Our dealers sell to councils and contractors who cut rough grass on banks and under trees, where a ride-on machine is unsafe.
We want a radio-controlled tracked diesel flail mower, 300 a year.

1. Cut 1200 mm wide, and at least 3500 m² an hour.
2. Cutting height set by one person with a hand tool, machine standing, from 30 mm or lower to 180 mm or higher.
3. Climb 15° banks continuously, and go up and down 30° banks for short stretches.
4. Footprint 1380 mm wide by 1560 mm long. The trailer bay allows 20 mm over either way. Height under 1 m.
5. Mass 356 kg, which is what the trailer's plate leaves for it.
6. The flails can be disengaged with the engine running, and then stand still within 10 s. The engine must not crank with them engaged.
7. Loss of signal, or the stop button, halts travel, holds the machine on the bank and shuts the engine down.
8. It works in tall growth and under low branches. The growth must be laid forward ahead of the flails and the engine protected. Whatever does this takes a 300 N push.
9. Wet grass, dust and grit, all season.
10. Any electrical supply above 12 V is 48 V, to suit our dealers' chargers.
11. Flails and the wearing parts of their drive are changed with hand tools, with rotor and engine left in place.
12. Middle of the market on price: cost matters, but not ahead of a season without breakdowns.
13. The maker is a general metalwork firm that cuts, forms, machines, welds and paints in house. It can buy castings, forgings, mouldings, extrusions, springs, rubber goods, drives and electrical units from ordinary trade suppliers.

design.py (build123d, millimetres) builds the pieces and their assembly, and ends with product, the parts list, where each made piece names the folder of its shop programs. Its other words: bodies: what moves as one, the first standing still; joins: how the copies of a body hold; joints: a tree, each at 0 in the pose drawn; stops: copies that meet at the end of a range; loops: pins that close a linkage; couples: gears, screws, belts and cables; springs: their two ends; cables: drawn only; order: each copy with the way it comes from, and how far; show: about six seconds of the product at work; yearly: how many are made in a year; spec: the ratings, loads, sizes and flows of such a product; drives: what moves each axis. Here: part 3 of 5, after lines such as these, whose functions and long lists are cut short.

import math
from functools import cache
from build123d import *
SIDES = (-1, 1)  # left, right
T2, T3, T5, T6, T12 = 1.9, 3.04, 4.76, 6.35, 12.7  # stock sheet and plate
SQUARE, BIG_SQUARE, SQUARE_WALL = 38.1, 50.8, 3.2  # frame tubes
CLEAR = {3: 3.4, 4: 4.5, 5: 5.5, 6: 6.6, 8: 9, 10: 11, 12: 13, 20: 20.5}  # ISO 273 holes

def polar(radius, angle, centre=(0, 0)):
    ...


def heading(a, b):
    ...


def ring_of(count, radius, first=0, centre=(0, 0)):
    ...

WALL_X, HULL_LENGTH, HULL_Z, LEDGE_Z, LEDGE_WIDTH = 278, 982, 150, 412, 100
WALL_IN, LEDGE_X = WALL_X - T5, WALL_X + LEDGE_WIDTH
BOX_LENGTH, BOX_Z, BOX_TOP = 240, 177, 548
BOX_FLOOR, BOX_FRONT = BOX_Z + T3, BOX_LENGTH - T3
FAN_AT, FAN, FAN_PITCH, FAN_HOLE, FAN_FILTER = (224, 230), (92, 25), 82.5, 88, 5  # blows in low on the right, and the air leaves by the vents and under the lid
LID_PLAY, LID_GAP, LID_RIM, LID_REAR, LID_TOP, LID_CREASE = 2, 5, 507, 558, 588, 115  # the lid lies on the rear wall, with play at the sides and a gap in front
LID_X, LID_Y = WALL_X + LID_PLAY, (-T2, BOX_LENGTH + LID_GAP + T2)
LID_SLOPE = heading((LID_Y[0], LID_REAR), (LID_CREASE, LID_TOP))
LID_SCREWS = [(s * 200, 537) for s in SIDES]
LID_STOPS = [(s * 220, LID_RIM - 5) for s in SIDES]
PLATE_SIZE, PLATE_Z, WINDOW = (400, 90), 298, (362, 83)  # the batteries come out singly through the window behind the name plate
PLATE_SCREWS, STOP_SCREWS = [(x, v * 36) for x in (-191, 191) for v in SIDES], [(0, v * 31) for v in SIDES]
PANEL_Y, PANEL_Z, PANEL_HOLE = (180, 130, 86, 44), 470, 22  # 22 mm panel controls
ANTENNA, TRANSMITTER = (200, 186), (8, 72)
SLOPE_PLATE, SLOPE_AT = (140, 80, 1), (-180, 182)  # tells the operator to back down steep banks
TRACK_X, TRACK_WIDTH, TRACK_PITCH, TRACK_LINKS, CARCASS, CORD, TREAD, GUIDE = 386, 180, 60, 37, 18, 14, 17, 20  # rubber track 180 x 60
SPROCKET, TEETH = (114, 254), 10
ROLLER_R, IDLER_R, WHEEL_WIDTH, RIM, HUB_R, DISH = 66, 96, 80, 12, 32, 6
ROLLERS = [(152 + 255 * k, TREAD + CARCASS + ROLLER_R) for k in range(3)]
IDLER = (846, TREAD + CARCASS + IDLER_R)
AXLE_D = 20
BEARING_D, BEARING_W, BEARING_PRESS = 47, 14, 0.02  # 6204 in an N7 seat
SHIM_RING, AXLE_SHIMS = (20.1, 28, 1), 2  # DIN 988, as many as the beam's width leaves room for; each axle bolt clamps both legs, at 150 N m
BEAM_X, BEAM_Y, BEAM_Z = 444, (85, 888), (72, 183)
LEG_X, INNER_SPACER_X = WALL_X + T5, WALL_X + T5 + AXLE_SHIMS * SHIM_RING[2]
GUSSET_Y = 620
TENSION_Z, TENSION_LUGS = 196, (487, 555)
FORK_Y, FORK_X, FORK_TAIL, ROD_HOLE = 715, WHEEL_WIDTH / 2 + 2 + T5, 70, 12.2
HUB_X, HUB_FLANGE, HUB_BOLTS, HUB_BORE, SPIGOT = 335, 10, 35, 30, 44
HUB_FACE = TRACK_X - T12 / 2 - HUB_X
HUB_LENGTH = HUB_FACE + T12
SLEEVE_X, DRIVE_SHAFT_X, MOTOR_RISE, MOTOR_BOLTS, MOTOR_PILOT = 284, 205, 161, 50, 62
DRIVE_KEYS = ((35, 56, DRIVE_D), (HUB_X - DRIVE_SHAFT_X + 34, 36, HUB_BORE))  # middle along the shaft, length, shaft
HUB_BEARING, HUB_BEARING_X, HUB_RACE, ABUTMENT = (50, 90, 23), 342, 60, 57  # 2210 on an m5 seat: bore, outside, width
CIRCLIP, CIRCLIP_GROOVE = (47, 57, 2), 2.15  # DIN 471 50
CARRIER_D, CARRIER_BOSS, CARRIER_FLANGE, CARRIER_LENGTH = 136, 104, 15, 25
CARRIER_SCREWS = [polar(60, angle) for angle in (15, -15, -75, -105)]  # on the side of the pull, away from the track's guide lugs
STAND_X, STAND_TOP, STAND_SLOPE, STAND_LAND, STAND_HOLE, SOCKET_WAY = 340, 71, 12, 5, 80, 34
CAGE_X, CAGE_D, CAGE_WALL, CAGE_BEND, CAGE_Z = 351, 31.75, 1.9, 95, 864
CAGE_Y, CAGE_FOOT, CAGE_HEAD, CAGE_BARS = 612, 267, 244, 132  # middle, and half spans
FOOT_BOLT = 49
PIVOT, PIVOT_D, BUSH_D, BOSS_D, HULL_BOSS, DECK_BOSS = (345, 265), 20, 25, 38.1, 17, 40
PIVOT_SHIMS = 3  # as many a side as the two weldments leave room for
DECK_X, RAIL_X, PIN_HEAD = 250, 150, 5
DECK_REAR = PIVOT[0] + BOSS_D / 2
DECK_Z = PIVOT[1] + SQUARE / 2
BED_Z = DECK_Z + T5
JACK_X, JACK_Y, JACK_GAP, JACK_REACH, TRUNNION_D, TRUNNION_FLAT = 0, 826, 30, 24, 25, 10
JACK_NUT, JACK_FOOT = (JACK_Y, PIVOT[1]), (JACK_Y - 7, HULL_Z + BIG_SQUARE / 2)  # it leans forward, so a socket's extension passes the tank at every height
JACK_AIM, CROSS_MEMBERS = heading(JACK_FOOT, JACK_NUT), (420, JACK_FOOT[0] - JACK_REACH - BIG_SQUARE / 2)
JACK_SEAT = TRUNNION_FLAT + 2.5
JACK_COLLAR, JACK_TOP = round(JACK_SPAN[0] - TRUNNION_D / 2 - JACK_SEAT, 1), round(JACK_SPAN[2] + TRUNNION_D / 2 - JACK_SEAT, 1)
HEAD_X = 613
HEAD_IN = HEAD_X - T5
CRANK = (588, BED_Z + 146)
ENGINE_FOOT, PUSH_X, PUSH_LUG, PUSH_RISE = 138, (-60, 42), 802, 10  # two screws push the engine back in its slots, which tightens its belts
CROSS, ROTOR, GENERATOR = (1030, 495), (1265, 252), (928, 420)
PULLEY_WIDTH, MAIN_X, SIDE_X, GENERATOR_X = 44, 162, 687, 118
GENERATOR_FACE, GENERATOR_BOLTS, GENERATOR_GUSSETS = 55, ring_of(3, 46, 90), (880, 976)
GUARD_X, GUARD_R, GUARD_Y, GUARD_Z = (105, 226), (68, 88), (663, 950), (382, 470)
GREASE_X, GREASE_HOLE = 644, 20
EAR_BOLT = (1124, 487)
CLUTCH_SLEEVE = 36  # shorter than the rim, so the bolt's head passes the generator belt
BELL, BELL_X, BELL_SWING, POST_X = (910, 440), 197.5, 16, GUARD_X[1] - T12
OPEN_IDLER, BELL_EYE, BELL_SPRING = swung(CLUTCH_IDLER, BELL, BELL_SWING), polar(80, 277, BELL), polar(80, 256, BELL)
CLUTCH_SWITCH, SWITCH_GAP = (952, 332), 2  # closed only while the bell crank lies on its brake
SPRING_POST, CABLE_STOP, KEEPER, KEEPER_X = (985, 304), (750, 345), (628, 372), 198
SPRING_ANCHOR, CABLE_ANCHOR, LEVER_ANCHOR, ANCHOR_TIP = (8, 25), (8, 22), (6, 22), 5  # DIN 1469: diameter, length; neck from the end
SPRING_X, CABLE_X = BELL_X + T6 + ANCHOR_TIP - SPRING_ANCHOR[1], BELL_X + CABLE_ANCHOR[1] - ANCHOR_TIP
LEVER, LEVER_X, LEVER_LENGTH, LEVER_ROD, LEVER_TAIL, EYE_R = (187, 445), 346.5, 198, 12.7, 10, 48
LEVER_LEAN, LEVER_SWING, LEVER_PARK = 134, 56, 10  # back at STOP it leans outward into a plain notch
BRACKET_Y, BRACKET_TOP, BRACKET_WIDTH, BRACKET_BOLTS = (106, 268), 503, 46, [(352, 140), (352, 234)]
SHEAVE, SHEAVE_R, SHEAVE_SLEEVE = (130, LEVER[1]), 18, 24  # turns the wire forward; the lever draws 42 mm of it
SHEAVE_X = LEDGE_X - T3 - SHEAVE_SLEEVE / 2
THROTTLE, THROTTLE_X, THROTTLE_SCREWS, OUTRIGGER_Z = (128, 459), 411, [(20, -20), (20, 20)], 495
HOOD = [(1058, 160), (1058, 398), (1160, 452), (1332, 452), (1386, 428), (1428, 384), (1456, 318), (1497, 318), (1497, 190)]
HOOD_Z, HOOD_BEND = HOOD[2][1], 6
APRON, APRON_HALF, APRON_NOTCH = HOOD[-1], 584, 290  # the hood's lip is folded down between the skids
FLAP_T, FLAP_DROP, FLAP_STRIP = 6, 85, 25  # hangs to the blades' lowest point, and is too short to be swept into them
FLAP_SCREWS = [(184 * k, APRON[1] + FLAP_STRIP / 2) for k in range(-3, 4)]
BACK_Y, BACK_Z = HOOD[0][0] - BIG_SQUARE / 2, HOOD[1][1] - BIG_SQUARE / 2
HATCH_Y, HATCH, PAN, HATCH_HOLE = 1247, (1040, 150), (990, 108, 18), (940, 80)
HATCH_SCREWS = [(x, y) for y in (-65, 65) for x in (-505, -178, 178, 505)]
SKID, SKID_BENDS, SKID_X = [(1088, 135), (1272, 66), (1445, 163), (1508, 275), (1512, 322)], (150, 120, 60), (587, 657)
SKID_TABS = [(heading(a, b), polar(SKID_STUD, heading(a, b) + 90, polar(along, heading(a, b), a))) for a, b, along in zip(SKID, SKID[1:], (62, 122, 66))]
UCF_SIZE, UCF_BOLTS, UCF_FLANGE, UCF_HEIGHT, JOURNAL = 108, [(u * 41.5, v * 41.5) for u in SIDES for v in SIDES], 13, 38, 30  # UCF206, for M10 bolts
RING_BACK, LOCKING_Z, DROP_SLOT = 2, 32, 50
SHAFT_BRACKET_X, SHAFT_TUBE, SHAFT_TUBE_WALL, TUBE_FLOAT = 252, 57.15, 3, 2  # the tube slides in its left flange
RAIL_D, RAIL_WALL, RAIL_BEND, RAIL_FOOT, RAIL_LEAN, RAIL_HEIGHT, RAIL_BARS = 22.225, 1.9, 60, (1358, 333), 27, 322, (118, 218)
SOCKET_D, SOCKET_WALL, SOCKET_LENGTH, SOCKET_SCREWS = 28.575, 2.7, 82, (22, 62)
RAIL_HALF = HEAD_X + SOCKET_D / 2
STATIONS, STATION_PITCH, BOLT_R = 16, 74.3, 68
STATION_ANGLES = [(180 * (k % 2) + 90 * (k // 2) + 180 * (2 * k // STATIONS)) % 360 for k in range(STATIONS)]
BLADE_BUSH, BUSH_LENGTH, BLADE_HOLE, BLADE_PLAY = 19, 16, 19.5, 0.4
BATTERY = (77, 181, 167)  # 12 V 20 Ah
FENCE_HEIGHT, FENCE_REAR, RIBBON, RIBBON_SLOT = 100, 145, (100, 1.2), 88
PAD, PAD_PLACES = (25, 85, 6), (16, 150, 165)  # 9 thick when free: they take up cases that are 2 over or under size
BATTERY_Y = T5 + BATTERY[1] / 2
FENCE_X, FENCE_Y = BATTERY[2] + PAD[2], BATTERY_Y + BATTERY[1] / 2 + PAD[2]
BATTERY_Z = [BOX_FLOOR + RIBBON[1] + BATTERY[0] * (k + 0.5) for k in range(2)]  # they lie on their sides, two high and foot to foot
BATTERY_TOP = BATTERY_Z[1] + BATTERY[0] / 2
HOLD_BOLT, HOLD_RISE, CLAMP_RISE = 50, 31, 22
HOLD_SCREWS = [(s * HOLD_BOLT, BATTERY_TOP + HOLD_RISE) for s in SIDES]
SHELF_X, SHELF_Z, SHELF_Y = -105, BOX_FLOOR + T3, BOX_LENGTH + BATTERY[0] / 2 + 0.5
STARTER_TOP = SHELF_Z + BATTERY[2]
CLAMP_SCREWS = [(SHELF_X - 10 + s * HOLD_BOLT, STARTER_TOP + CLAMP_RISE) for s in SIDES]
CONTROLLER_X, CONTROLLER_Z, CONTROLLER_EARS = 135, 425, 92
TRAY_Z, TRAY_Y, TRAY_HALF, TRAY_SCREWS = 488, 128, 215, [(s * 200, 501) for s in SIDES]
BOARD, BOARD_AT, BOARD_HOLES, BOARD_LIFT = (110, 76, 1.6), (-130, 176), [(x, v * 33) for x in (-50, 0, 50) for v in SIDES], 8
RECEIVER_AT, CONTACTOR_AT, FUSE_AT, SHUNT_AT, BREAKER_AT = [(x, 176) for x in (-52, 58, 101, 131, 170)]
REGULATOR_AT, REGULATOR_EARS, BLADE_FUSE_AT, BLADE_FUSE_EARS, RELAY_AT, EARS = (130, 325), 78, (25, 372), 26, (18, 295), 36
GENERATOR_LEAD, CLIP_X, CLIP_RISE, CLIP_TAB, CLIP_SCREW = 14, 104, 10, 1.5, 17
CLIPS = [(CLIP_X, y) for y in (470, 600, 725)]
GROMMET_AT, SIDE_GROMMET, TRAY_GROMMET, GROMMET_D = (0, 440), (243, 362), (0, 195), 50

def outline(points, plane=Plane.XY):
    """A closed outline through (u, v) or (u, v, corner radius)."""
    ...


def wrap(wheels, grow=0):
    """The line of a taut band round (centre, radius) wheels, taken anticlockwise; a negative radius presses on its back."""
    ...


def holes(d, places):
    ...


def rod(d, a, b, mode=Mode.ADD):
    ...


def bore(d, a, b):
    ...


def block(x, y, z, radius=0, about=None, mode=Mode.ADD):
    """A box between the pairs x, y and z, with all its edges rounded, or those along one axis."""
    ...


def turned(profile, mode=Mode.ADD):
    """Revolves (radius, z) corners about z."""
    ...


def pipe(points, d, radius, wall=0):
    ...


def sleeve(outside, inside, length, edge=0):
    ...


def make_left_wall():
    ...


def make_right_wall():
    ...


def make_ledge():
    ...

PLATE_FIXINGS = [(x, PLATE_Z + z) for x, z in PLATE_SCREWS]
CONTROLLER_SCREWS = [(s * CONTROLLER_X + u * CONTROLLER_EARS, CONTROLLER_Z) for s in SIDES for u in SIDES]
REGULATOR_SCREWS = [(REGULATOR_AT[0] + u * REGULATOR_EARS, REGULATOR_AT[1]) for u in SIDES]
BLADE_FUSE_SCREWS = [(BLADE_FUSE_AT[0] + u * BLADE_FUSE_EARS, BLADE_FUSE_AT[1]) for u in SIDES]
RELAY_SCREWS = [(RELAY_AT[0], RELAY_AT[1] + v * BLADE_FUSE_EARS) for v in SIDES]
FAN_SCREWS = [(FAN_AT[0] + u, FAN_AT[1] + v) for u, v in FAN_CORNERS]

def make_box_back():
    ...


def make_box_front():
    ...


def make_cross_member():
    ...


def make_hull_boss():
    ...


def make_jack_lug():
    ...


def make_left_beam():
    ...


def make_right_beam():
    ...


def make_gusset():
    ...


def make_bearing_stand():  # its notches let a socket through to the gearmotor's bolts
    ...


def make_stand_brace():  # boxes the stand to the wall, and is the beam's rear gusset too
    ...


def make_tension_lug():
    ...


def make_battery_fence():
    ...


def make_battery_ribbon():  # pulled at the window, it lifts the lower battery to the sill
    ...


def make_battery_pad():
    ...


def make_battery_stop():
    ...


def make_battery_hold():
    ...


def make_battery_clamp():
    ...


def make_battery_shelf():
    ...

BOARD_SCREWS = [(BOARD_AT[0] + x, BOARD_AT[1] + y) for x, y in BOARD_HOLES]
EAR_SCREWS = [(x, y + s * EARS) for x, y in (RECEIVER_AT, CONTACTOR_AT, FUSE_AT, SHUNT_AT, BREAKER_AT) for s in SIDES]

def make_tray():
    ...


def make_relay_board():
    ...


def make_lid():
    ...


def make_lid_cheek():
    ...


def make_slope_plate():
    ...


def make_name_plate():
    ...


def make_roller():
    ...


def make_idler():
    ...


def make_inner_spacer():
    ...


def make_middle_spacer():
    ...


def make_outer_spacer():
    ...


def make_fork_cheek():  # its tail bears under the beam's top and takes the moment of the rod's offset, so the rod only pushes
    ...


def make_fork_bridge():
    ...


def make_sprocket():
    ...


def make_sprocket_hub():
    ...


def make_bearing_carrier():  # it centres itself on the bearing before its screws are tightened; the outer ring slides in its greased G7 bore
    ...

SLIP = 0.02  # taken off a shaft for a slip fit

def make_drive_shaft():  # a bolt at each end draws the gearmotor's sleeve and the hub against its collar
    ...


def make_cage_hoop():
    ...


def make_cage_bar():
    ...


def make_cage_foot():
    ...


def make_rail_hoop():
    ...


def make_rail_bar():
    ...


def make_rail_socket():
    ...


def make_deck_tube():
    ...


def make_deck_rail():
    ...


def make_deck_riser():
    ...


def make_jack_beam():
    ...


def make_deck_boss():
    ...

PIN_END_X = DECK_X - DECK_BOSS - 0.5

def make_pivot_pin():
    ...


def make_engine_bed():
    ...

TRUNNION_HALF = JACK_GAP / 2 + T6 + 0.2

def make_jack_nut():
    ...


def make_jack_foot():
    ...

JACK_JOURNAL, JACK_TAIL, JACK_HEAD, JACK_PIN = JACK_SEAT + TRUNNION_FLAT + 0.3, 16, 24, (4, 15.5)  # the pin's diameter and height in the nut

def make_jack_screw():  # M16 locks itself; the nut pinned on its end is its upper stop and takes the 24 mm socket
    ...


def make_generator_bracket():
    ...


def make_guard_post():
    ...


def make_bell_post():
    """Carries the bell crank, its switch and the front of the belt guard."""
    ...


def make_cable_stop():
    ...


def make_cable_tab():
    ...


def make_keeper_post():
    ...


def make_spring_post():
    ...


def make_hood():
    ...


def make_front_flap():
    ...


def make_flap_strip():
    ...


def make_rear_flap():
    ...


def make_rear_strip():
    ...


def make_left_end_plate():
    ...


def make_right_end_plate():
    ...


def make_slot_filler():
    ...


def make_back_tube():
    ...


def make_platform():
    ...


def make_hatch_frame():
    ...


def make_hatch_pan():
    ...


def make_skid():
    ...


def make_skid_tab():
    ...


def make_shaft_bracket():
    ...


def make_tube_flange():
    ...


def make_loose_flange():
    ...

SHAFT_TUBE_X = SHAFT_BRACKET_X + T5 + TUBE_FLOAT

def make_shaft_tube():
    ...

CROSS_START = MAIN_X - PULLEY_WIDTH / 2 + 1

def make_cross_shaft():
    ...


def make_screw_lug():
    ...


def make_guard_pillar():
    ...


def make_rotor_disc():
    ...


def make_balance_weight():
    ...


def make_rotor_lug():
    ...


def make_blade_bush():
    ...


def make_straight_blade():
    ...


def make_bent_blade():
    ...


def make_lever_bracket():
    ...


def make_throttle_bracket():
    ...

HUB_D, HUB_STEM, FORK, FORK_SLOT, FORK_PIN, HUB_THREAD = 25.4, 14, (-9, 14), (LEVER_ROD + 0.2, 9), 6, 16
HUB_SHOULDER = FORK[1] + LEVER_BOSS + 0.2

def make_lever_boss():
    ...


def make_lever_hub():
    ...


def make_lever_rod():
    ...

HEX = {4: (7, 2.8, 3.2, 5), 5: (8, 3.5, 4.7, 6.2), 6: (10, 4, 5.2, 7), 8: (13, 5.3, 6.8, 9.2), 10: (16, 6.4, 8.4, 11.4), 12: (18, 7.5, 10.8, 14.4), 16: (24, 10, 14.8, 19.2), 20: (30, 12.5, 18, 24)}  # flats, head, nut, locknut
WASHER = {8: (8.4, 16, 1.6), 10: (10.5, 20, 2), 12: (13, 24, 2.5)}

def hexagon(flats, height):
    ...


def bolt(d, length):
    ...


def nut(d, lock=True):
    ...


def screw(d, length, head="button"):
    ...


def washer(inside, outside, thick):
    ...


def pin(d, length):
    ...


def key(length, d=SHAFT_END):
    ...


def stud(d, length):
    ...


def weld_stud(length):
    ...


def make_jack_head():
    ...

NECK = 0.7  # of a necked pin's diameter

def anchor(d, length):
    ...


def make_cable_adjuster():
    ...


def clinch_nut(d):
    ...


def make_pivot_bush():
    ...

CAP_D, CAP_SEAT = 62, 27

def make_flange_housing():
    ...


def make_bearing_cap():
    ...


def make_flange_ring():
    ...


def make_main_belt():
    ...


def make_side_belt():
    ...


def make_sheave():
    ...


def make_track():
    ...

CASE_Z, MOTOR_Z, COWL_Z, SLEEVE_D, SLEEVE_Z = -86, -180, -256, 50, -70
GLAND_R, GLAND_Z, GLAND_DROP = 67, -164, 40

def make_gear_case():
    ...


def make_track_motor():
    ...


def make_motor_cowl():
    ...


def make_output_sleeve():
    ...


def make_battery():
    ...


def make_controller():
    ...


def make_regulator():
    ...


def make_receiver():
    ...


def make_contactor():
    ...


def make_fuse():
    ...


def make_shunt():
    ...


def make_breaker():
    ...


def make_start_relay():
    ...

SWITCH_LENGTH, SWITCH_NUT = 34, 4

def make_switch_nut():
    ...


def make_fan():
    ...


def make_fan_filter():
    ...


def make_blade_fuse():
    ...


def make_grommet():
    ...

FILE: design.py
def make_cable_clip():
    with BuildPart() as clip:
        rod(GENERATOR_LEAD + 5, (0, -6, CLIP_RISE), (0, 6, CLIP_RISE))
        block((0, CLIP_SCREW + 6), (-6, 6), (0, CLIP_TAB))
        bore(GENERATOR_LEAD + 0.2, (0, -6, CLIP_RISE), (0, 6, CLIP_RISE))
        bore(CLEAR[4], (CLIP_SCREW, 0, 0), (CLIP_SCREW, 0, CLIP_TAB))
    return clip.part


def make_grease_plug():
    r = GREASE_HOLE / 2
    with BuildPart() as plug:
        turned([(0, -5), (r - 0.5, -5), (r + 1.2, -2.7), (r - 0.1, -2.7), (r - 0.1, 0), (r + 4, 0), (r + 4, 2.5, 1.5), (0, 2.5)])
    return plug.part


PANEL_BODY = 36


def control(head):
    with BuildPart() as part:
        turned([(0, -PANEL_BODY), (PANEL_HOLE / 2, -PANEL_BODY), (PANEL_HOLE / 2, 0), *head])
    return part.part


def make_charging_socket():
    with BuildPart() as socket:
        add(control([(15, 0), (15, 9, 2), (0, 9)]))
        extrude(outline([(-24, 0, 4), (-10, -15, 4), (10, -15, 4), (24, 0, 4), (10, 15, 4), (-10, 15, 4)]), amount=4)
    return socket.part


def make_battery_display():
    return control([(17, 0), (16, 5), (13, 5), (13, 4), (0, 4)])


def make_stop_switch():
    return control([(15, 0), (15, 7), (10, 7), (10, 14), (19, 14), (19, 23, 4), (0, 25)])


def make_key_switch():
    with BuildPart() as switch:
        add(control([(16, 0), (15, 9, 2), (0, 9)]))
        block((-2, 2), (-4, 4), (9, 16))
        block((-3, 3), (-12, 12), (15, 36), 2.5)
        with Locations((0, -16, 30)):  # the spare key hangs on its ring
            Torus(11, 1)
        block((-11, 11), (-46, -25), (27, 33), 2.5)
    return switch.part


def make_panel_nut():
    with BuildPart() as part:
        add(hexagon(27, 5))
        bore(PANEL_HOLE, (0, 0, 0), (0, 0, 5))
    return part.part


def make_antenna():
    with BuildPart() as antenna:
        turned([(0, 0), (33, 0), (33, 7, 3), (11, 11, 4), (6, 28), (4.5, 30), (4.5, 66), (5.5, 67), (5.5, 87, 3), (0, 87)])
    return antenna.part


STICKS, TX_HEIGHT, SCREEN = [(s * 47, 40) for s in SIDES], 46, (0, -34)


def make_transmitter():
    with BuildPart() as case:
        extrude(outline([(-80, -68, 20), (80, -68, 20), (83, 10, 40), (80, 86, 14), (0, 108, 90), (-80, 86, 14), (-83, 10, 40)]), amount=TX_HEIGHT)
        fillet(case.faces().sort_by(Axis.Z)[-1].edges(), 9)
        block((-48, 48), (-58, -10), (TX_HEIGHT, TX_HEIGHT + 3), 8, Axis.Z)
        block((-31, 31), (-52, -16), (TX_HEIGHT + 1, TX_HEIGHT + 3), mode=Mode.SUBTRACT)
        block((-17, 17), (6, 74), (TX_HEIGHT, TX_HEIGHT + 1.5), 3, Axis.Z)
        block((-7, 7), (26, 32), (TX_HEIGHT + 1.5, TX_HEIGHT + 4), 1, Axis.Z)  # power switch
        for s in SIDES:
            block((s * 17, s * 84), (-3, -1.5), (TX_HEIGHT - 1, TX_HEIGHT), mode=Mode.SUBTRACT)  # seams of the grips
            for y in (-18, -33, -48):
                block((s * 54, s * 84), (y - 0.6, y + 0.6), (TX_HEIGHT - 1, TX_HEIGHT), mode=Mode.SUBTRACT)
            block((s * 34, s * 50), (3, 8), (TX_HEIGHT, TX_HEIGHT + 3), 1, Axis.Z)  # trims
            block((s * 11, s * 15), (22, 36), (TX_HEIGHT + 1.5, TX_HEIGHT + 4), 1, Axis.Z)
        for x, y in STICKS:
            rod(56, (x, y, TX_HEIGHT - 6), (x, y, TX_HEIGHT + 2))
            bore(46, (x, y, TX_HEIGHT - 8), (x, y, TX_HEIGHT + 2))
        for s in SIDES:
            for y in (-46, -34, -22):
                rod(8, (s * 39, y, TX_HEIGHT), (s * 39, y, TX_HEIGHT + 5))
            rod(10, (s * 11, 86, TX_HEIGHT), (s * 11, 86, TX_HEIGHT + 11))
            for x in (44, 66):
                rod(4, (s * x, 78, TX_HEIGHT - 8), (s * (x + 6), 92, TX_HEIGHT + 14))
        add(pipe([(-50, -62, 22), (-50, -82, 22), (50, -82, 22), (50, -62, 22)], 5, 8))
    return case.part


def make_gimbal():
    with BuildPart() as gimbal:
        turned([(0, 0), (23, 0), (23, 7), (19, 3), (8, 7), (2, 9), (2, 20), (4.5, 21), (4.5, 32), (0, 32)])
    return gimbal.part


def make_screen():
    with BuildPart() as screen:
        block((-31, 31), (-18, 18), (0, 1.5))
    return screen.part


# Hand controls
def make_lever_knob():
    with BuildPart() as knob:
        turned([(5, 0), (9, 0), (15, 46, 8), (11, 55, 4), (0, 56), (0, 16), (5, 16)])
    return knob.part


def make_throttle_body():
    with BuildPart() as body:
        block((8, 32), (-28, 28), (0, 3), 5, Axis.Z)
        block((-24, 34), (-13, 13), (0, 16), 11, Axis.Z)
        rod(8, (0, 0, 16), (0, 0, 25))
        rod(16, (0, 0, 25), (0, 0, 28))
        for u, v in THROTTLE_SCREWS:
            bore(CLEAR[5], (u, v, 0), (u, v, 3))
    return body.part


def make_throttle_lever():
    with BuildPart() as lever:
        with BuildSketch(Plane.XY.offset(16)):
            make_face(wrap([((0, 0), 14), ((-34, 46), 7)]))
            holes(8.1, [(0, 0)])
        extrude(amount=9)
    return lever.part


# Springs: outside, wire, coils, free length
RETURN_SPRING = (22, 2.5, 19, 76)  # 2.8 N/mm: 120 N on the brake, 185 N with the clutch closed
CABLE_SPRING = (20, 3.8, 17, 93)  # 29 N/mm, wound without initial tension: 500 N with the clutch closed; it follows the belts as they stretch
RETURN_HOOK, CABLE_HOOK = [(NECK * SPRING_ANCHOR[0] + wire) / 2 + 0.1 for _, wire, *_ in (RETURN_SPRING, CABLE_SPRING)]  # from a pin's axis to the wire that lies in its neck
RETURN_LENGTH, CABLE_LENGTH = round(math.dist(BELL_SPRING, SPRING_POST) + 2 * RETURN_HOOK, 1), CABLE_SPRING[3] + 0.5
RETURN_WAY, CABLE_WAY = heading(BELL_SPRING, SPRING_POST), heading(BELL_EYE, CABLE_STOP)
EYE, EYE_SHANK = (14, 7, 4), 23  # outside, hole, thickness
EYE_AT = polar(CABLE_LENGTH - CABLE_HOOK + (EYE[1] - CABLE_SPRING[1]) / 2, CABLE_WAY, BELL_EYE)
CABLE_END, EYE_BAR = polar(EYE_SHANK, CABLE_WAY, EYE_AT), polar(-sum(EYE[:2]) / 4, CABLE_WAY, EYE_AT)


def tension_spring(size, length):
    d, wire, *_ = size
    with BuildPart() as spring:
        add(sleeve(d, d - 2 * wire, length))
        for z in (0, length):  # only the hooks reach round the pins
            for s in SIDES:
                block((-d, d), (s * wire / 2, s * d), (z - 15, z + 15), mode=Mode.SUBTRACT)
    return spring.part


def make_clutch_spring():
    return tension_spring(RETURN_SPRING, RETURN_LENGTH)


def make_cable_eye():
    outside, hole, thick = EYE
    with BuildPart() as eye:
        rod(outside, (0, -thick / 2, 0), (0, thick / 2, 0))
        rod(7, (0, 0, hole / 2 + 1), (0, 0, EYE_SHANK))
        bore(hole, (0, -thick, 0), (0, thick, 0))
    return eye.part


def make_cable_spring():
    return tension_spring(CABLE_SPRING, CABLE_LENGTH)


# Placing
def facing(way, x, at=(0, 0), turn=0):
    """z along the machine's x (way 1) or against it (way -1), y up; at is (y, z)."""
    return Plane((x, *at), (0, way, 0), (way, 0, 0)).location * Rot(0, 0, turn)


def out(side, x, at=(0, 0)):
    return facing(side, side * x, at)


def into(side, x, at=(0, 0)):
    return facing(-side, side * x, at)


def flat(side, x, t, at=(0, 0), turn=0):
    """A plate that lies from x to x + t on that side, its outline the same way round on both."""
    return facing(1, x if side > 0 else -x - t, at, turn)


def forward(x, y, z):
    return Plane((x, y, z), (-1, 0, 0), (0, 1, 0)).location


def aft(x, y, z):
    return Plane((x, y, z), (1, 0, 0), (0, -1, 0)).location


def under(x, y, z):
    return Location((x, y, z), (180, 0, 0))


def along(x, at, angle):
    """z along a direction in the side view."""
    return Plane((x, *at), (1, 0, 0), (0, *polar(1, angle))).location


def plus(a, b):
    return a[0] + b[0], a[1] + b[1]


WHEELS = [(s, at) for s in SIDES for at in ROLLERS] + [(s, IDLER) for s in SIDES]
BEARINGS = [facing(1, s * TRACK_X + x, at) for s, at in WHEELS for x in (-WHEEL_WIDTH / 2, WHEEL_WIDTH / 2 - BEARING_W)]
STATION = [facing(1, (k - (STATIONS - 1) / 2) * STATION_PITCH, ROTOR, angle) for k, angle in enumerate(STATION_ANGLES)]
FLAIL = [place * Pos(BOLT_R, 0, 0) for place in STATION]
FLAIL_BOLTS = [place * Rot(180 * (place.position.X > 0), 0, 0) for place in FLAIL]  # heads inward, so that the end ones draw
CAGE_FEET = [(s * CAGE_X, CAGE_Y + e * CAGE_FOOT) for s in SIDES for e in SIDES]
RAIL = Location((0, *RAIL_FOOT), (90 - RAIL_LEAN, 0, 0))
ENGINE = Pos(0, *CRANK)
MOTORS = [out(s, WALL_IN, SPROCKET) for s in SIDES]
CARRIERS = [facing(s, s * STAND_X, SPROCKET, -90 * (s < 0)) for s in SIDES]
JACK = along(JACK_X, polar(JACK_SEAT, JACK_AIM, JACK_FOOT), JACK_AIM)
TRUNNIONS = [facing(way, JACK_X, at, way * (JACK_AIM - 90)) for way, at in ((-1, JACK_FOOT), (1, JACK_NUT))]
FLANGE_UNITS = [facing(-1, SHAFT_BRACKET_X, CROSS), facing(1, HEAD_X, CROSS), facing(1, HEAD_X, ROTOR), facing(-1, -HEAD_X, ROTOR)]
DRIVE_ENDS = [place for s in SIDES for place in (into(s, WALL_IN + SLEEVE_Z, SPROCKET), out(s, HUB_X + HUB_LENGTH, SPROCKET))]
SHAFT_ENDS = [facing(1, MAIN_X + PULLEY_WIDTH / 2, CRANK), facing(-1, MAIN_X - PULLEY_WIDTH / 2, CROSS), *[facing(1, SIDE_X + PULLEY_WIDTH / 2, at) for at in (CROSS, ROTOR)]]
BELL_BUSH_X, CLUTCH_BOLT_X = POST_X - BUSH_LENGTH, MAIN_X - CLUTCH_SLEEVE / 2
ON_LID = Location((*TRANSMITTER, LID_REAR + (TRANSMITTER[1] - LID_Y[0]) * math.tan(math.radians(LID_SLOPE))), (LID_SLOPE, 0, 0))
LEVER_PLACE = along(LEVER_X, LEVER, LEVER_LEAN) * Rot(0, LEVER_PARK, 0)
LEVER_EYE = (LEVER_PLACE * Pos(LEVER_ANCHOR[1] - ANCHOR_TIP - LEVER_ROD / 2, 0, EYE_R)).position
TAB = (SHEAVE_X, BRACKET_Y[1], SHEAVE[1] - SHEAVE_R)
ADJUSTERS = [forward(*TAB), aft(CABLE_X, CABLE_STOP[0] - T12, CABLE_STOP[1])]
PADS = [*[aft(s * x, FENCE_Y, BOX_FLOOR + FENCE_HEIGHT) for s in SIDES for x in PAD_PLACES[:2]], *[into(s, FENCE_X, (PAD_PLACES[2], BOX_FLOOR + FENCE_HEIGHT)) for s in SIDES]]
PUSH_PLACES = [forward(x, PUSH_LUG, BED_Z + PUSH_RISE) for x in PUSH_X]

if __name__ == "__main__":
    ledge, cross_member, hull_boss, jack_lug, gusset, tension_lug = make_ledge(), make_cross_member(), make_hull_boss(), make_jack_lug(), make_gusset(), make_tension_lug()
    lid_cheek, roller, idler, cheek, bridge, track = make_lid_cheek(), make_roller(), make_idler(), make_fork_cheek(), make_fork_bridge(), make_track()
    inner_spacer, middle_spacer, outer_spacer = make_inner_spacer(), make_middle_spacer(), make_outer_spacer()
    inner_ring, outer_ring = sleeve(28.6, AXLE_D, BEARING_W), sleeve(BEARING_D, 28.7, BEARING_W)
    sprocket, hub, drive_shaft, pivot_pin = make_sprocket(), make_sprocket_hub(), make_drive_shaft(), make_pivot_pin()
    stand, brace, carrier = make_bearing_stand(), make_stand_brace(), make_bearing_carrier()
    hub_inner_ring, hub_outer_ring = sleeve(HUB_RACE, HUB_BEARING[0], HUB_BEARING[2]), sleeve(HUB_BEARING[1], HUB_RACE + 0.1, HUB_BEARING[2])

    gear_case, motor, cowl, output = make_gear_case(), make_track_motor(), make_motor_cowl(), make_output_sleeve()
    cage_hoop, cage_bar, cage_foot, rail_bar, socket = make_cage_hoop(), make_cage_bar(), make_cage_foot(), make_rail_bar(), make_rail_socket()
    deck_rail, riser, deck_boss, bush, screw_lug, pillar = make_deck_rail(), make_deck_riser(), make_deck_boss(), make_pivot_bush(), make_screw_lug(), make_guard_pillar()
    filler, skid, skid_tab, weight, housing, flange_ring = make_slot_filler(), make_skid(), make_skid_tab(), make_balance_weight(), make_flange_housing(), make_flange_ring()
    disc, lug, blade_bush, straight_blade, bent_blade = make_rotor_disc(), make_rotor_lug(), make_blade_bush(), make_straight_blade(), make_bent_blade()
    main_belt, side_belt, switch_nut = make_main_belt(), make_side_belt(), make_switch_nut()
    battery, controller, panel_nut, gimbal, grommet = make_battery(), make_controller(), make_panel_nut(), make_gimbal(), make_grommet()
    clip, spring_anchor, adjuster, ribbon, pad = make_cable_clip(), anchor(*SPRING_ANCHOR), make_cable_adjuster(), make_battery_ribbon(), make_battery_pad()

    assembly = Compound(children=[
        flat(-1, WALL_IN, T5) * make_left_wall(),  # Left wall-1
        flat(1, WALL_IN, T5) * make_right_wall(),  # Right wall-1
        Location((-WALL_X, 0, LEDGE_Z), (0, 180, 0)) * ledge,  # Ledge-1
        Pos(WALL_X, 0, LEDGE_Z - T5) * ledge,  # Ledge-2
        Location() * make_box_back(),  # Box back-1
        aft(0, BOX_LENGTH, 0) * make_box_front(),  # Box front-1
        *[facing(1, -WALL_IN, (y, JACK_FOOT[1])) * cross_member for y in CROSS_MEMBERS],  # Cross member
        *[into(s, WALL_IN, PIVOT) * hull_boss for s in SIDES],  # Hull boss
        *[facing(1, JACK_X + x, at) * jack_lug for at in (JACK_FOOT, JACK_NUT) for x in (-JACK_GAP / 2 - T6, JACK_GAP / 2)],  # Jack lug
        Location() * make_left_beam(),  # Left beam-1
        Location() * make_right_beam(),  # Right beam-1
        *[(aft if s > 0 else forward)(s * WALL_X, GUSSET_Y + s * T5 / 2, BEAM_Z[1]) * gusset for s in SIDES],  # Gusset
        *[flat(s, WALL_X, STAND_X - T12 - WALL_X, SPROCKET) * brace for s in SIDES],  # Stand brace
        *[flat(s, STAND_X - T12, T12, SPROCKET) * stand for s in SIDES],  # Bearing stand
        *[aft(s * TRACK_X, y, BEAM_Z[1]) * tension_lug for s in SIDES for y in TENSION_LUGS],  # Tension lug
        Pos(0, 0, BOX_FLOOR) * make_battery_fence(),  # Battery fence-1
        Pos(SHELF_X, BOX_LENGTH, SHELF_Z) * make_battery_shelf(),  # Battery shelf-1

        *[facing(1, s * TRACK_X, at) * roller for s, at in WHEELS[:6]],  # Roller
        *[facing(1, s * TRACK_X, at) * idler for s, at in WHEELS[6:]],  # Idler
        *[place * inner_ring for place in BEARINGS],  # Bearing inner ring
        *[place * outer_ring for place in BEARINGS],  # Bearing outer ring
        *[out(s, LEG_X + k * SHIM_RING[2], at) * washer(*SHIM_RING) for s, at in WHEELS for k in range(AXLE_SHIMS)],  # Axle shim
        *[out(s, INNER_SPACER_X, at) * inner_spacer for s, at in WHEELS],  # Inner spacer
        *[out(s, TRACK_X - WHEEL_WIDTH / 2 + BEARING_W, at) * middle_spacer for s, at in WHEELS],  # Middle spacer
        *[out(s, TRACK_X + WHEEL_WIDTH / 2, at) * outer_spacer for s, at in WHEELS],  # Outer spacer
        *[out(s, BEAM_X, at) * bolt(20, 200) for s, at in WHEELS],  # Axle bolt
        *[into(s, WALL_IN if at == IDLER else WALL_X, at) * nut(20) for s, at in WHEELS],  # Axle nut
        *[facing(1, s * TRACK_X + x, IDLER) * cheek for s in SIDES for x in (-FORK_X, FORK_X - T5)],  # Fork cheek
        *[forward(s * TRACK_X, FORK_Y, TENSION_Z) * bridge for s in SIDES],  # Fork bridge
        *[forward(s * TRACK_X, FORK_Y + T12, TENSION_Z) * stud(12, 270) for s in SIDES],  # Tension rod
        *[place * nut(12, False) for s in SIDES for place in (forward(s * TRACK_X, TENSION_LUGS[0], TENSION_Z), aft(s * TRACK_X, TENSION_LUGS[0] - T6, TENSION_Z))],  # Tension nut
        *[facing(1, s * TRACK_X) * track for s in SIDES],  # Track

        *[place * gear_case for place in MOTORS],  # Gear case
        *[place * Location((0, MOTOR_RISE, 0), -s * (90 + GLAND_DROP)) * motor for s, place in zip(SIDES, MOTORS)],  # Track motor
        *[place * Pos(0, MOTOR_RISE, 0) * cowl for place in MOTORS],  # Motor cowl
        *[place * output for place in MOTORS],  # Output sleeve
        *[out(s, WALL_X, at) * bolt(10, 25) for s in SIDES for at in ring_of(4, MOTOR_BOLTS, 45, SPROCKET)],  # Gearmotor bolt
        *[out(s, DRIVE_SHAFT_X, SPROCKET) * drive_shaft for s in SIDES],  # Drive shaft
        *[out(s, DRIVE_SHAFT_X + DRIVE_KEYS[0][0], SPROCKET) * key(*DRIVE_KEYS[0][1:]) for s in SIDES],  # Sleeve key
        *[out(s, DRIVE_SHAFT_X + DRIVE_KEYS[1][0], SPROCKET) * key(*DRIVE_KEYS[1][1:]) for s in SIDES],  # Hub key
        *[out(s, HUB_X, SPROCKET) * hub for s in SIDES],  # Sprocket hub
        *[out(s, HUB_BEARING_X, SPROCKET) * hub_inner_ring for s in SIDES],  # Hub bearing inner ring
        *[out(s, HUB_BEARING_X, SPROCKET) * hub_outer_ring for s in SIDES],  # Hub bearing outer ring
        *[into(s, HUB_BEARING_X, SPROCKET) * washer(*CIRCLIP) for s in SIDES],  # Hub circlip
        *[place * carrier for place in CARRIERS],  # Bearing carrier
        *[place * Pos(*at, CARRIER_FLANGE) * screw(8, 25, "cap") for place in CARRIERS for at in CARRIER_SCREWS],  # Carrier screw
        *[out(s, HUB_X + HUB_FACE, SPROCKET) * sprocket for s in SIDES],  # Sprocket
        *[out(s, HUB_X + HUB_LENGTH, at) * bolt(10, 25) for s in SIDES for at in ring_of(4, HUB_BOLTS, 45, SPROCKET)],  # Sprocket bolt
        *[place * washer(13.5, 44, 4) for place in DRIVE_ENDS],  # Drive washer
        *[place * Pos(0, 0, 4) * bolt(12, 30) for place in DRIVE_ENDS],  # Drive bolt
        *[place * washer(11, 34, 3) for place in SHAFT_ENDS],  # Shaft washer
        *[place * Pos(0, 0, 3) * bolt(10, 25) for place in SHAFT_ENDS],  # Shaft bolt

        *[Pos(s * BATTERY[2] / 2, 0, BOX_FLOOR) * ribbon for s in SIDES],  # Battery ribbon
        *[place * pad for place in PADS],  # Battery pad
        *[Plane((0, BATTERY_Y, z), (0, 0, s), (s, 0, 0)).location * battery for z in BATTERY_Z for s in SIDES],  # Traction battery
        Pos(0, T3, BATTERY_TOP) * make_battery_hold(),  # Battery hold-1
        *[aft(x, 0, z) * screw(6, 16) for x, z in HOLD_SCREWS],  # Hold screw
        *[forward(x, 2 * T3, z) * nut(6) for x, z in HOLD_SCREWS],  # Hold nut
        Location((SHELF_X, SHELF_Y, SHELF_Z), (0, 0, -90)) * battery,  # Starter battery-1
        Pos(CLAMP_SCREWS[0][0] + HOLD_BOLT, BOX_LENGTH, STARTER_TOP) * make_battery_clamp(),  # Battery clamp-1
        *[forward(x, BOX_LENGTH + T3, z) * bolt(6, 12) for x, z in CLAMP_SCREWS],  # Clamp bolt
        *[aft(x, BOX_FRONT, z) * clinch_nut(6) for x, z in CLAMP_SCREWS],  # Clamp nut
        forward(BLADE_FUSE_AT[0], BOX_LENGTH, BLADE_FUSE_AT[1]) * make_blade_fuse(),  # Blade fuse-1
        *[forward(x, BOX_LENGTH + 3, z) * screw(4, 12, "pan") for x, z in BLADE_FUSE_SCREWS],  # Fuse screw
        *[aft(x, BOX_FRONT, z) * nut(4) for x, z in BLADE_FUSE_SCREWS],  # Fuse nut
        forward(RELAY_AT[0], BOX_LENGTH, RELAY_AT[1]) * Rot(0, 0, 90) * make_start_relay(),  # Start relay-1
        *[forward(x, BOX_LENGTH + 3, z) * screw(4, 12, "pan") for x, z in RELAY_SCREWS],  # Relay screw
        *[aft(x, BOX_FRONT, z) * nut(4) for x, z in RELAY_SCREWS],  # Relay nut
        aft(FAN_AT[0], BOX_FRONT, FAN_AT[1]) * make_fan(),  # Fan-1
        forward(FAN_AT[0], BOX_LENGTH, FAN_AT[1]) * make_fan_filter(),  # Fan filter-1
        *[forward(x, BOX_LENGTH + FAN_FILTER, z) * screw(4, 40, "pan") for x, z in FAN_SCREWS],  # Fan screw
        *[aft(x, BOX_FRONT - FAN[1], z) * nut(4) for x, z in FAN_SCREWS],  # Fan nut
        *[aft(s * CONTROLLER_X, BOX_FRONT, CONTROLLER_Z) * controller for s in SIDES],  # Motor controller
        *[aft(x, BOX_FRONT - 3, z) * screw(5, 14, "pan") for x, z in CONTROLLER_SCREWS],  # Controller screw
        *[forward(x, BOX_LENGTH, z) * nut(5) for x, z in CONTROLLER_SCREWS],  # Controller nut
        forward(REGULATOR_AT[0], BOX_LENGTH, REGULATOR_AT[1]) * make_regulator(),  # Regulator-1
        *[forward(x, BOX_LENGTH + 3, z) * screw(5, 14, "pan") for x, z in REGULATOR_SCREWS],  # Regulator screw
        *[aft(x, BOX_FRONT, z) * nut(5) for x, z in REGULATOR_SCREWS],  # Regulator nut
        *[place * grommet for place in (aft(GROMMET_AT[0], BOX_LENGTH, GROMMET_AT[1]), under(*TRAY_GROMMET, TRAY_Z), aft(SIDE_GROMMET[0], BOX_LENGTH, SIDE_GROMMET[1]))],  # Grommet
        Pos(0, 0, TRAY_Z) * make_tray(),  # Tray-1
        *[aft(x, BOX_FRONT - T3, z) * screw(5, 14, "pan") for x, z in TRAY_SCREWS],  # Tray screw
        *[forward(x, BOX_LENGTH, z) * nut(5) for x, z in TRAY_SCREWS],  # Tray nut
        Location((*RECEIVER_AT, TRAY_Z), (0, 0, 90)) * make_receiver(),  # Receiver-1
        Location((*CONTACTOR_AT, TRAY_Z), (0, 0, 90)) * make_contactor(),  # Contactor-1
        Location((*FUSE_AT, TRAY_Z), (0, 0, 90)) * make_fuse(),  # Fuse-1
        Location((*SHUNT_AT, TRAY_Z), (0, 0, 90)) * make_shunt(),  # Battery shunt-1
        Location((*BREAKER_AT, TRAY_Z), (0, 0, 90)) * make_breaker(),  # Main breaker-1
        *[Pos(*at, TRAY_Z + 3) * screw(4, 12, "pan") for at in EAR_SCREWS],  # Ear screw
        *[under(*at, TRAY_Z - T3) * nut(4) for at in EAR_SCREWS],  # Ear nut
        *[Pos(*at, TRAY_Z) * washer(3.2, 6, BOARD_LIFT) for at in BOARD_SCREWS],  # Board spacer
        Pos(*BOARD_AT, TRAY_Z + BOARD_LIFT) * make_relay_board(),  # Relay board-1
        *[Pos(*at, TRAY_Z + BOARD_LIFT + BOARD[2]) * screw(3, 16, "pan") for at in BOARD_SCREWS],  # Board screw
        out(-1, WALL_X, (PANEL_Y[0], PANEL_Z)) * make_charging_socket(),  # Charging socket-1
        out(-1, WALL_X, (PANEL_Y[1], PANEL_Z)) * make_battery_display(),  # Battery display-1
        out(-1, WALL_X, (PANEL_Y[2], PANEL_Z)) * make_stop_switch(),  # Stop switch-1
        out(-1, WALL_X, (PANEL_Y[3], PANEL_Z)) * make_key_switch(),  # Key switch-1
        *[into(-1, WALL_IN, (y, PANEL_Z)) * panel_nut for y in PANEL_Y],  # Panel nut
        Location() * make_lid(),  # Lid-1
        *[flat(s, LID_X, T2) * lid_cheek for s in SIDES],  # Lid cheek
        Pos(*SLOPE_AT, LID_TOP) * make_slope_plate(),  # Slope plate-1
        *[aft(x, LID_Y[0], z) * screw(5, 8) for x, z in LID_SCREWS],  # Lid screw
        *[forward(x, LID_Y[1], z) * screw(5, 16) for x, z in LID_SCREWS],  # Lid peg
        *[place(x, y, z) * clinch_nut(5) for place, y in ((forward, T3), (aft, LID_Y[1] - T2)) for x, z in LID_SCREWS],  # Lid nut
        *[aft(x, 0, z) * screw(6, 12, "cap") for x, z in LID_STOPS],  # Lid stop
        *[forward(x, T3, z) * nut(6) for x, z in LID_STOPS],  # Stop nut
        aft(0, 0, PLATE_Z) * make_name_plate(),  # Name plate-1
        aft(0, T5, PLATE_Z) * make_battery_stop(),  # Battery stop-1
        *[aft(x, -T2, PLATE_Z + z) * screw(4, 8) for x, z in PLATE_SCREWS],  # Plate screw
        *[aft(x, -T2, PLATE_Z + z) * screw(4, 6) for x, z in STOP_SCREWS],  # Stop screw
        *[forward(x, T3, z) * clinch_nut(4) for x, z in PLATE_FIXINGS],  # Plate nut
        Pos(*ANTENNA, LID_TOP) * make_antenna(),  # Antenna-1
        ON_LID * make_transmitter(),  # Transmitter-1
        *[ON_LID * Pos(*at, TX_HEIGHT - 8) * gimbal for at in STICKS],  # Transmitter stick
        ON_LID * Pos(*SCREEN, TX_HEIGHT + 1) * make_screen(),  # Transmitter screen-1

        *[facing(1, s * CAGE_X, (CAGE_Y, LEDGE_Z)) * cage_hoop for s in SIDES],  # Cage hoop
        *[aft(0, CAGE_Y + s * CAGE_BARS, CAGE_Z) * cage_bar for s in SIDES],  # Cage bar
        *[Pos(x, y, LEDGE_Z) * cage_foot for x, y in CAGE_FEET],  # Cage foot
        *[Pos(x, y + FOOT_BOLT, LEDGE_Z + T5) * washer(*WASHER[10]) for x, y in CAGE_FEET],  # Cage washer
        *[Pos(x, y + FOOT_BOLT, LEDGE_Z + T5 + WASHER[10][2]) * bolt(10, 25) for x, y in CAGE_FEET],  # Cage bolt
        *[under(x, y + FOOT_BOLT, LEDGE_Z - T5) * nut(10) for x, y in CAGE_FEET],  # Cage nut

        Location() * make_lever_bracket(),  # Lever bracket-1
        aft(*TAB) * make_cable_tab(),  # Cable tab-1
        facing(1, SHEAVE_X, SHEAVE) * make_sheave(),  # Sheave-1
        facing(1, SHEAVE_X - SHEAVE_SLEEVE / 2, SHEAVE) * sleeve(14, 8.2, SHEAVE_SLEEVE),  # Sheave sleeve-1
        facing(-1, SHEAVE_X - SHEAVE_SLEEVE / 2, SHEAVE) * bolt(8, 40),  # Sheave bolt-1
        facing(1, LEDGE_X, SHEAVE) * nut(8),  # Sheave nut-1
        Location() * make_throttle_bracket(),  # Throttle bracket-1
        *[place * Pos(0, 0, HEX[8][2] + 6) * adjuster for place in ADJUSTERS],  # Cable adjuster
        *[place * nut(8, False) for place in ADJUSTERS],  # Adjuster nut
        *[Pos(*at, LEDGE_Z + T3) * bolt(8, 20) for at in BRACKET_BOLTS],  # Bracket bolt
        *[under(*at, LEDGE_Z - T5) * washer(*WASHER[8]) for at in BRACKET_BOLTS],  # Bracket washer
        *[under(*at, LEDGE_Z - T5 - WASHER[8][2]) * nut(8) for at in BRACKET_BOLTS],  # Bracket nut
        into(1, LEDGE_X + 2, LEVER) * make_lever_boss(),  # Lever boss-1
        facing(1, LEVER_X, LEVER, LEVER_LEAN) * make_lever_hub(),  # Lever hub-1
        out(1, LEVER_X + HUB_SHOULDER, LEVER) * washer(*WASHER[10]),  # Lever washer-1
        out(1, LEVER_X + HUB_SHOULDER + WASHER[10][2], LEVER) * nut(10),  # Lever nut-1
        along(LEVER_X, polar(-12, LEVER_LEAN - 90, LEVER), LEVER_LEAN - 90) * pin(FORK_PIN, 24),  # Lever pin-1
        LEVER_PLACE * Pos(0, 0, -LEVER_TAIL) * make_lever_rod(),  # Lever rod-1
        LEVER_PLACE * facing(1, -LEVER_ROD / 2, (0, EYE_R)) * anchor(*LEVER_ANCHOR),  # Lever anchor-1
        LEVER_PLACE * Pos(0, 0, LEVER_LENGTH - 15) * make_lever_knob(),  # Lever knob-1
        out(1, THROTTLE_X, THROTTLE) * make_throttle_body(),  # Throttle body-1
        out(1, THROTTLE_X, THROTTLE) * make_throttle_lever(),  # Throttle lever-1
        *[out(1, THROTTLE_X + 3, plus(THROTTLE, at)) * screw(5, 14, "pan") for at in THROTTLE_SCREWS],  # Throttle screw
        *[into(1, THROTTLE_X - T3, plus(THROTTLE, at)) * nut(5) for at in THROTTLE_SCREWS],  # Throttle nut

        *[into(s, WALL_X + PIN_HEAD, PIVOT) * pivot_pin for s in SIDES],  # Pivot pin
        *[into(s, PIN_END_X, PIVOT) * washer(9, 28, 3) for s in SIDES],  # Pivot washer
        *[into(s, PIN_END_X - 3, PIVOT) * bolt(8, 16) for s in SIDES],  # Pivot bolt
        *[out(s, DECK_X - 25, PIVOT) * bush for s in SIDES],  # Pivot bush
        *[out(s, DECK_X + 3 + k * SHIM_RING[2], PIVOT) * washer(*SHIM_RING) for s in SIDES for k in range(PIVOT_SHIMS)],  # Pivot shim
        TRUNNIONS[0] * make_jack_foot(),  # Jack foot-1
        TRUNNIONS[1] * make_jack_nut(),  # Jack nut-1
        *[place * Pos(0, 0, TRUNNION_HALF + 0.05) * washer(23.9, 30, 1.2) for place in TRUNNIONS],  # Retaining ring
        JACK * make_jack_screw(),  # Jack screw-1
        JACK * Pos(0, 0, -WASHER[12][2]) * washer(*WASHER[12]),  # Thrust washer-1
        JACK * under(0, 0, -JACK_JOURNAL) * washer(*WASHER[10]),  # Jack washer-1
        JACK * under(0, 0, -JACK_JOURNAL - WASHER[10][2]) * nut(10),  # Jack locknut-1
        JACK * Pos(0, 0, JACK_TOP) * make_jack_head(),  # Jack head-1
        JACK * facing(1, -11, (0, JACK_TOP + JACK_PIN[1])) * pin(JACK_PIN[0], 22),  # Jack pin-1

        facing(1, -DECK_X, (DECK_REAR + SQUARE / 2, PIVOT[1])) * make_deck_tube(),  # Deck tube-1
        *[out(s, DECK_X - DECK_BOSS, PIVOT) * deck_boss for s in SIDES],  # Deck boss
        *[forward(s * RAIL_X, DECK_REAR + SQUARE, PIVOT[1]) * deck_rail for s in SIDES],  # Deck rail
        *[Pos(s * RAIL_X, BACK_Y, DECK_Z) * riser for s in SIDES],  # Deck riser
        facing(1, SQUARE / 2 - RAIL_X, (JACK_Y - JACK_REACH - SQUARE / 2, PIVOT[1])) * make_jack_beam(),  # Jack beam-1
        Pos(0, 0, DECK_Z) * make_engine_bed(),  # Engine bed-1
        *[Pos(x, y, BED_Z) * clip for x, y in CLIPS],  # Cable clip
        *[Pos(x + CLIP_SCREW, y, BED_Z + CLIP_TAB) * screw(4, 6, "pan") for x, y in CLIPS],  # Clip screw
        facing(1, GENERATOR_FACE, GENERATOR) * make_generator_bracket(),  # Generator bracket-1
        *[aft(GENERATOR_FACE + T6, y + T5 / 2, BED_Z) * gusset for y in GENERATOR_GUSSETS],  # Bracket gusset
        facing(1, GUARD_X[1] - T6, (GUARD_Y[0], GUARD_Z[1])) * make_guard_post(),  # Guard post-1
        *[place * Pos(0, 0, -T12) * screw_lug for place in PUSH_PLACES],  # Push lug
        *[place * nut(10, False) for place in PUSH_PLACES],  # Push locknut
        *[forward(x, CRANK[0] + ENGINE_FOOT + 90, BED_Z + PUSH_RISE) * bolt(10, 90) for x in PUSH_X],  # Push screw
        facing(1, POST_X) * make_bell_post(),  # Bell post-1
        facing(1, BELL_X + T6 + SWITCH_GAP, CLUTCH_SWITCH) * pin(12, SWITCH_LENGTH),  # Clutch switch-1
        *[place * switch_nut for place in (facing(-1, POST_X, CLUTCH_SWITCH), facing(1, POST_X + T12, CLUTCH_SWITCH))],  # Switch nut
        facing(1, KEEPER_X, KEEPER) * make_keeper_post(),  # Keeper post-1
        facing(1, KEEPER_X + T12, KEEPER) * bolt(10, 70),  # Belt keeper-1
        aft(CABLE_X, *CABLE_STOP) * make_cable_stop(),  # Cable stop-1
        facing(1, SPRING_X + ANCHOR_TIP - SPRING_ANCHOR[1], SPRING_POST) * make_spring_post(),  # Spring post-1
        Location() * make_hood(),  # Hood-1
        aft(0, APRON[0] + FLAP_T, 0) * make_front_flap(),  # Front flap-1
        aft(0, APRON[0] + FLAP_T + T3, 0) * make_flap_strip(),  # Flap strip-1
        *[forward(x, APRON[0] + FLAP_T + T3, z) * screw(6, 20) for x, z in FLAP_SCREWS],  # Flap screw
        *[aft(x, APRON[0] - T3, z) * nut(6) for x, z in FLAP_SCREWS],  # Flap nut
        aft(0, HOOD[0][0], 0) * make_rear_flap(),  # Rear flap-1
        aft(0, HOOD[0][0] - FLAP_T, 0) * make_rear_strip(),  # Rear strip-1
        *[aft(x, HOOD[0][0] - FLAP_T - T3, z) * screw(6, 20) for x, z in FLAP_SCREWS],  # Rear screw
        *[forward(x, HOOD[0][0] + T3, z) * nut(6) for x, z in FLAP_SCREWS],  # Rear nut
        flat(-1, HEAD_IN, T5) * make_left_end_plate(),  # Left end plate-1
        flat(1, HEAD_IN, T5) * make_right_end_plate(),  # Right end plate-1
        into(1, HEAD_IN, EAR_BOLT) * bolt(8, 16),  # Ear bolt-1
        out(1, HEAD_X, EAR_BOLT) * nut(8),  # Ear locknut-1
        facing(1, -HEAD_IN, (BACK_Y, BACK_Z)) * make_back_tube(),  # Back tube-1
        Pos(0, 0, HOOD[1][1]) * make_platform(),  # Platform-1
        facing(1, SHAFT_BRACKET_X, CROSS) * make_shaft_bracket(),  # Shaft bracket-1
        *[RAIL * Location((s * RAIL_HALF, 0, 0), (-90, 0, 0)) * socket for s in SIDES],  # Rail socket
        *[RAIL * Pos(s * RAIL_HALF, y, SOCKET_D / 2) * nut(8, False) for s in SIDES for y in SOCKET_SCREWS],  # Socket nut
        *[RAIL * Pos(s * RAIL_HALF, y, SOCKET_D / 2 + HEX[8][2]) * nut(8, False) for s in SIDES for y in SOCKET_SCREWS],  # Socket locknut
        *[RAIL * Pos(s * RAIL_HALF, y, RAIL_D / 2 + 25) * bolt(8, 25) for s in SIDES for y in SOCKET_SCREWS],  # Socket screw
        RAIL * make_rail_hoop(),  # Rail hoop-1
        *[RAIL * aft(0, y, 0) * rail_bar for y in RAIL_BARS],  # Rail bar
        Pos(0, HATCH_Y, HOOD_Z) * make_hatch_frame(),  # Hatch frame-1
        Pos(0, HATCH_Y, HOOD_Z + T2) * make_hatch_pan(),  # Hatch pan-1
        *[Pos(x, HATCH_Y + y, HOOD_Z + T2) * screw(6, 10, "cap") for x, y in HATCH_SCREWS],  # Hatch screw
        *[under(x, HATCH_Y + y, HOOD_Z - T3) * clinch_nut(6) for x, y in HATCH_SCREWS],  # Hatch nut
        *[flat(s, SKID_X[0], SKID_X[1] - SKID_X[0]) * skid for s in SIDES],  # Skid
        *[flat(s, HEAD_X, T5, at, turn) * skid_tab for s in SIDES for turn, at in SKID_TABS],  # Skid tab

        *[out(s, HEAD_X, at) * weld_stud(25) for s in SIDES for _, at in SKID_TABS],  # Weld stud
        *[out(s, HEAD_X + T5, at) * washer(*WASHER[10]) for s in SIDES for _, at in SKID_TABS],  # Skid washer
        *[out(s, HEAD_X + T5 + WASHER[10][2], at) * nut(10) for s in SIDES for _, at in SKID_TABS],  # Skid nut

        *[place * housing for place in FLANGE_UNITS],  # Flange housing
        *[place * Pos(0, 0, RING_BACK) * flange_ring for place in FLANGE_UNITS],  # Flange ring
        *[place * forward(0, (JOURNAL - SLIP) / 2 + 6, RING_BACK + LOCKING_Z) * stud(6, 6) for place in FLANGE_UNITS],  # Locking screw
        FLANGE_UNITS[3] * Pos(0, 0, CAP_SEAT) * make_bearing_cap(),  # Bearing cap-1
        *[place * Pos(*at, UCF_FLANGE) * bolt(10, 40) for place in FLANGE_UNITS[:2] for at in UCF_BOLTS],  # Tube bolt
        *[place * under(*at, -T5 - T6) * nut(10) for place in FLANGE_UNITS[:2] for at in UCF_BOLTS],  # Tube nut
        *[place * under(*at, -T5 - T2 * (at[1] < 0)) * bolt(10, 35) for place in FLANGE_UNITS[2:] for at in UCF_BOLTS],  # Housing bolt
        *[place * Pos(*at, UCF_FLANGE) * nut(10) for place in FLANGE_UNITS[2:] for at in UCF_BOLTS],  # Housing nut
        *[flat(s, HEAD_IN - T2, T2, ROTOR) * filler for s in SIDES],  # Slot filler
        facing(1, SHAFT_BRACKET_X + T5, CROSS) * make_loose_flange(),  # Loose flange-1
        facing(1, HEAD_IN - T6, CROSS) * make_tube_flange(),  # Tube flange-1
        facing(1, SHAFT_TUBE_X, CROSS) * make_shaft_tube(),  # Shaft tube-1
        facing(1, CROSS_START, CROSS) * make_cross_shaft(),  # Cross shaft-1
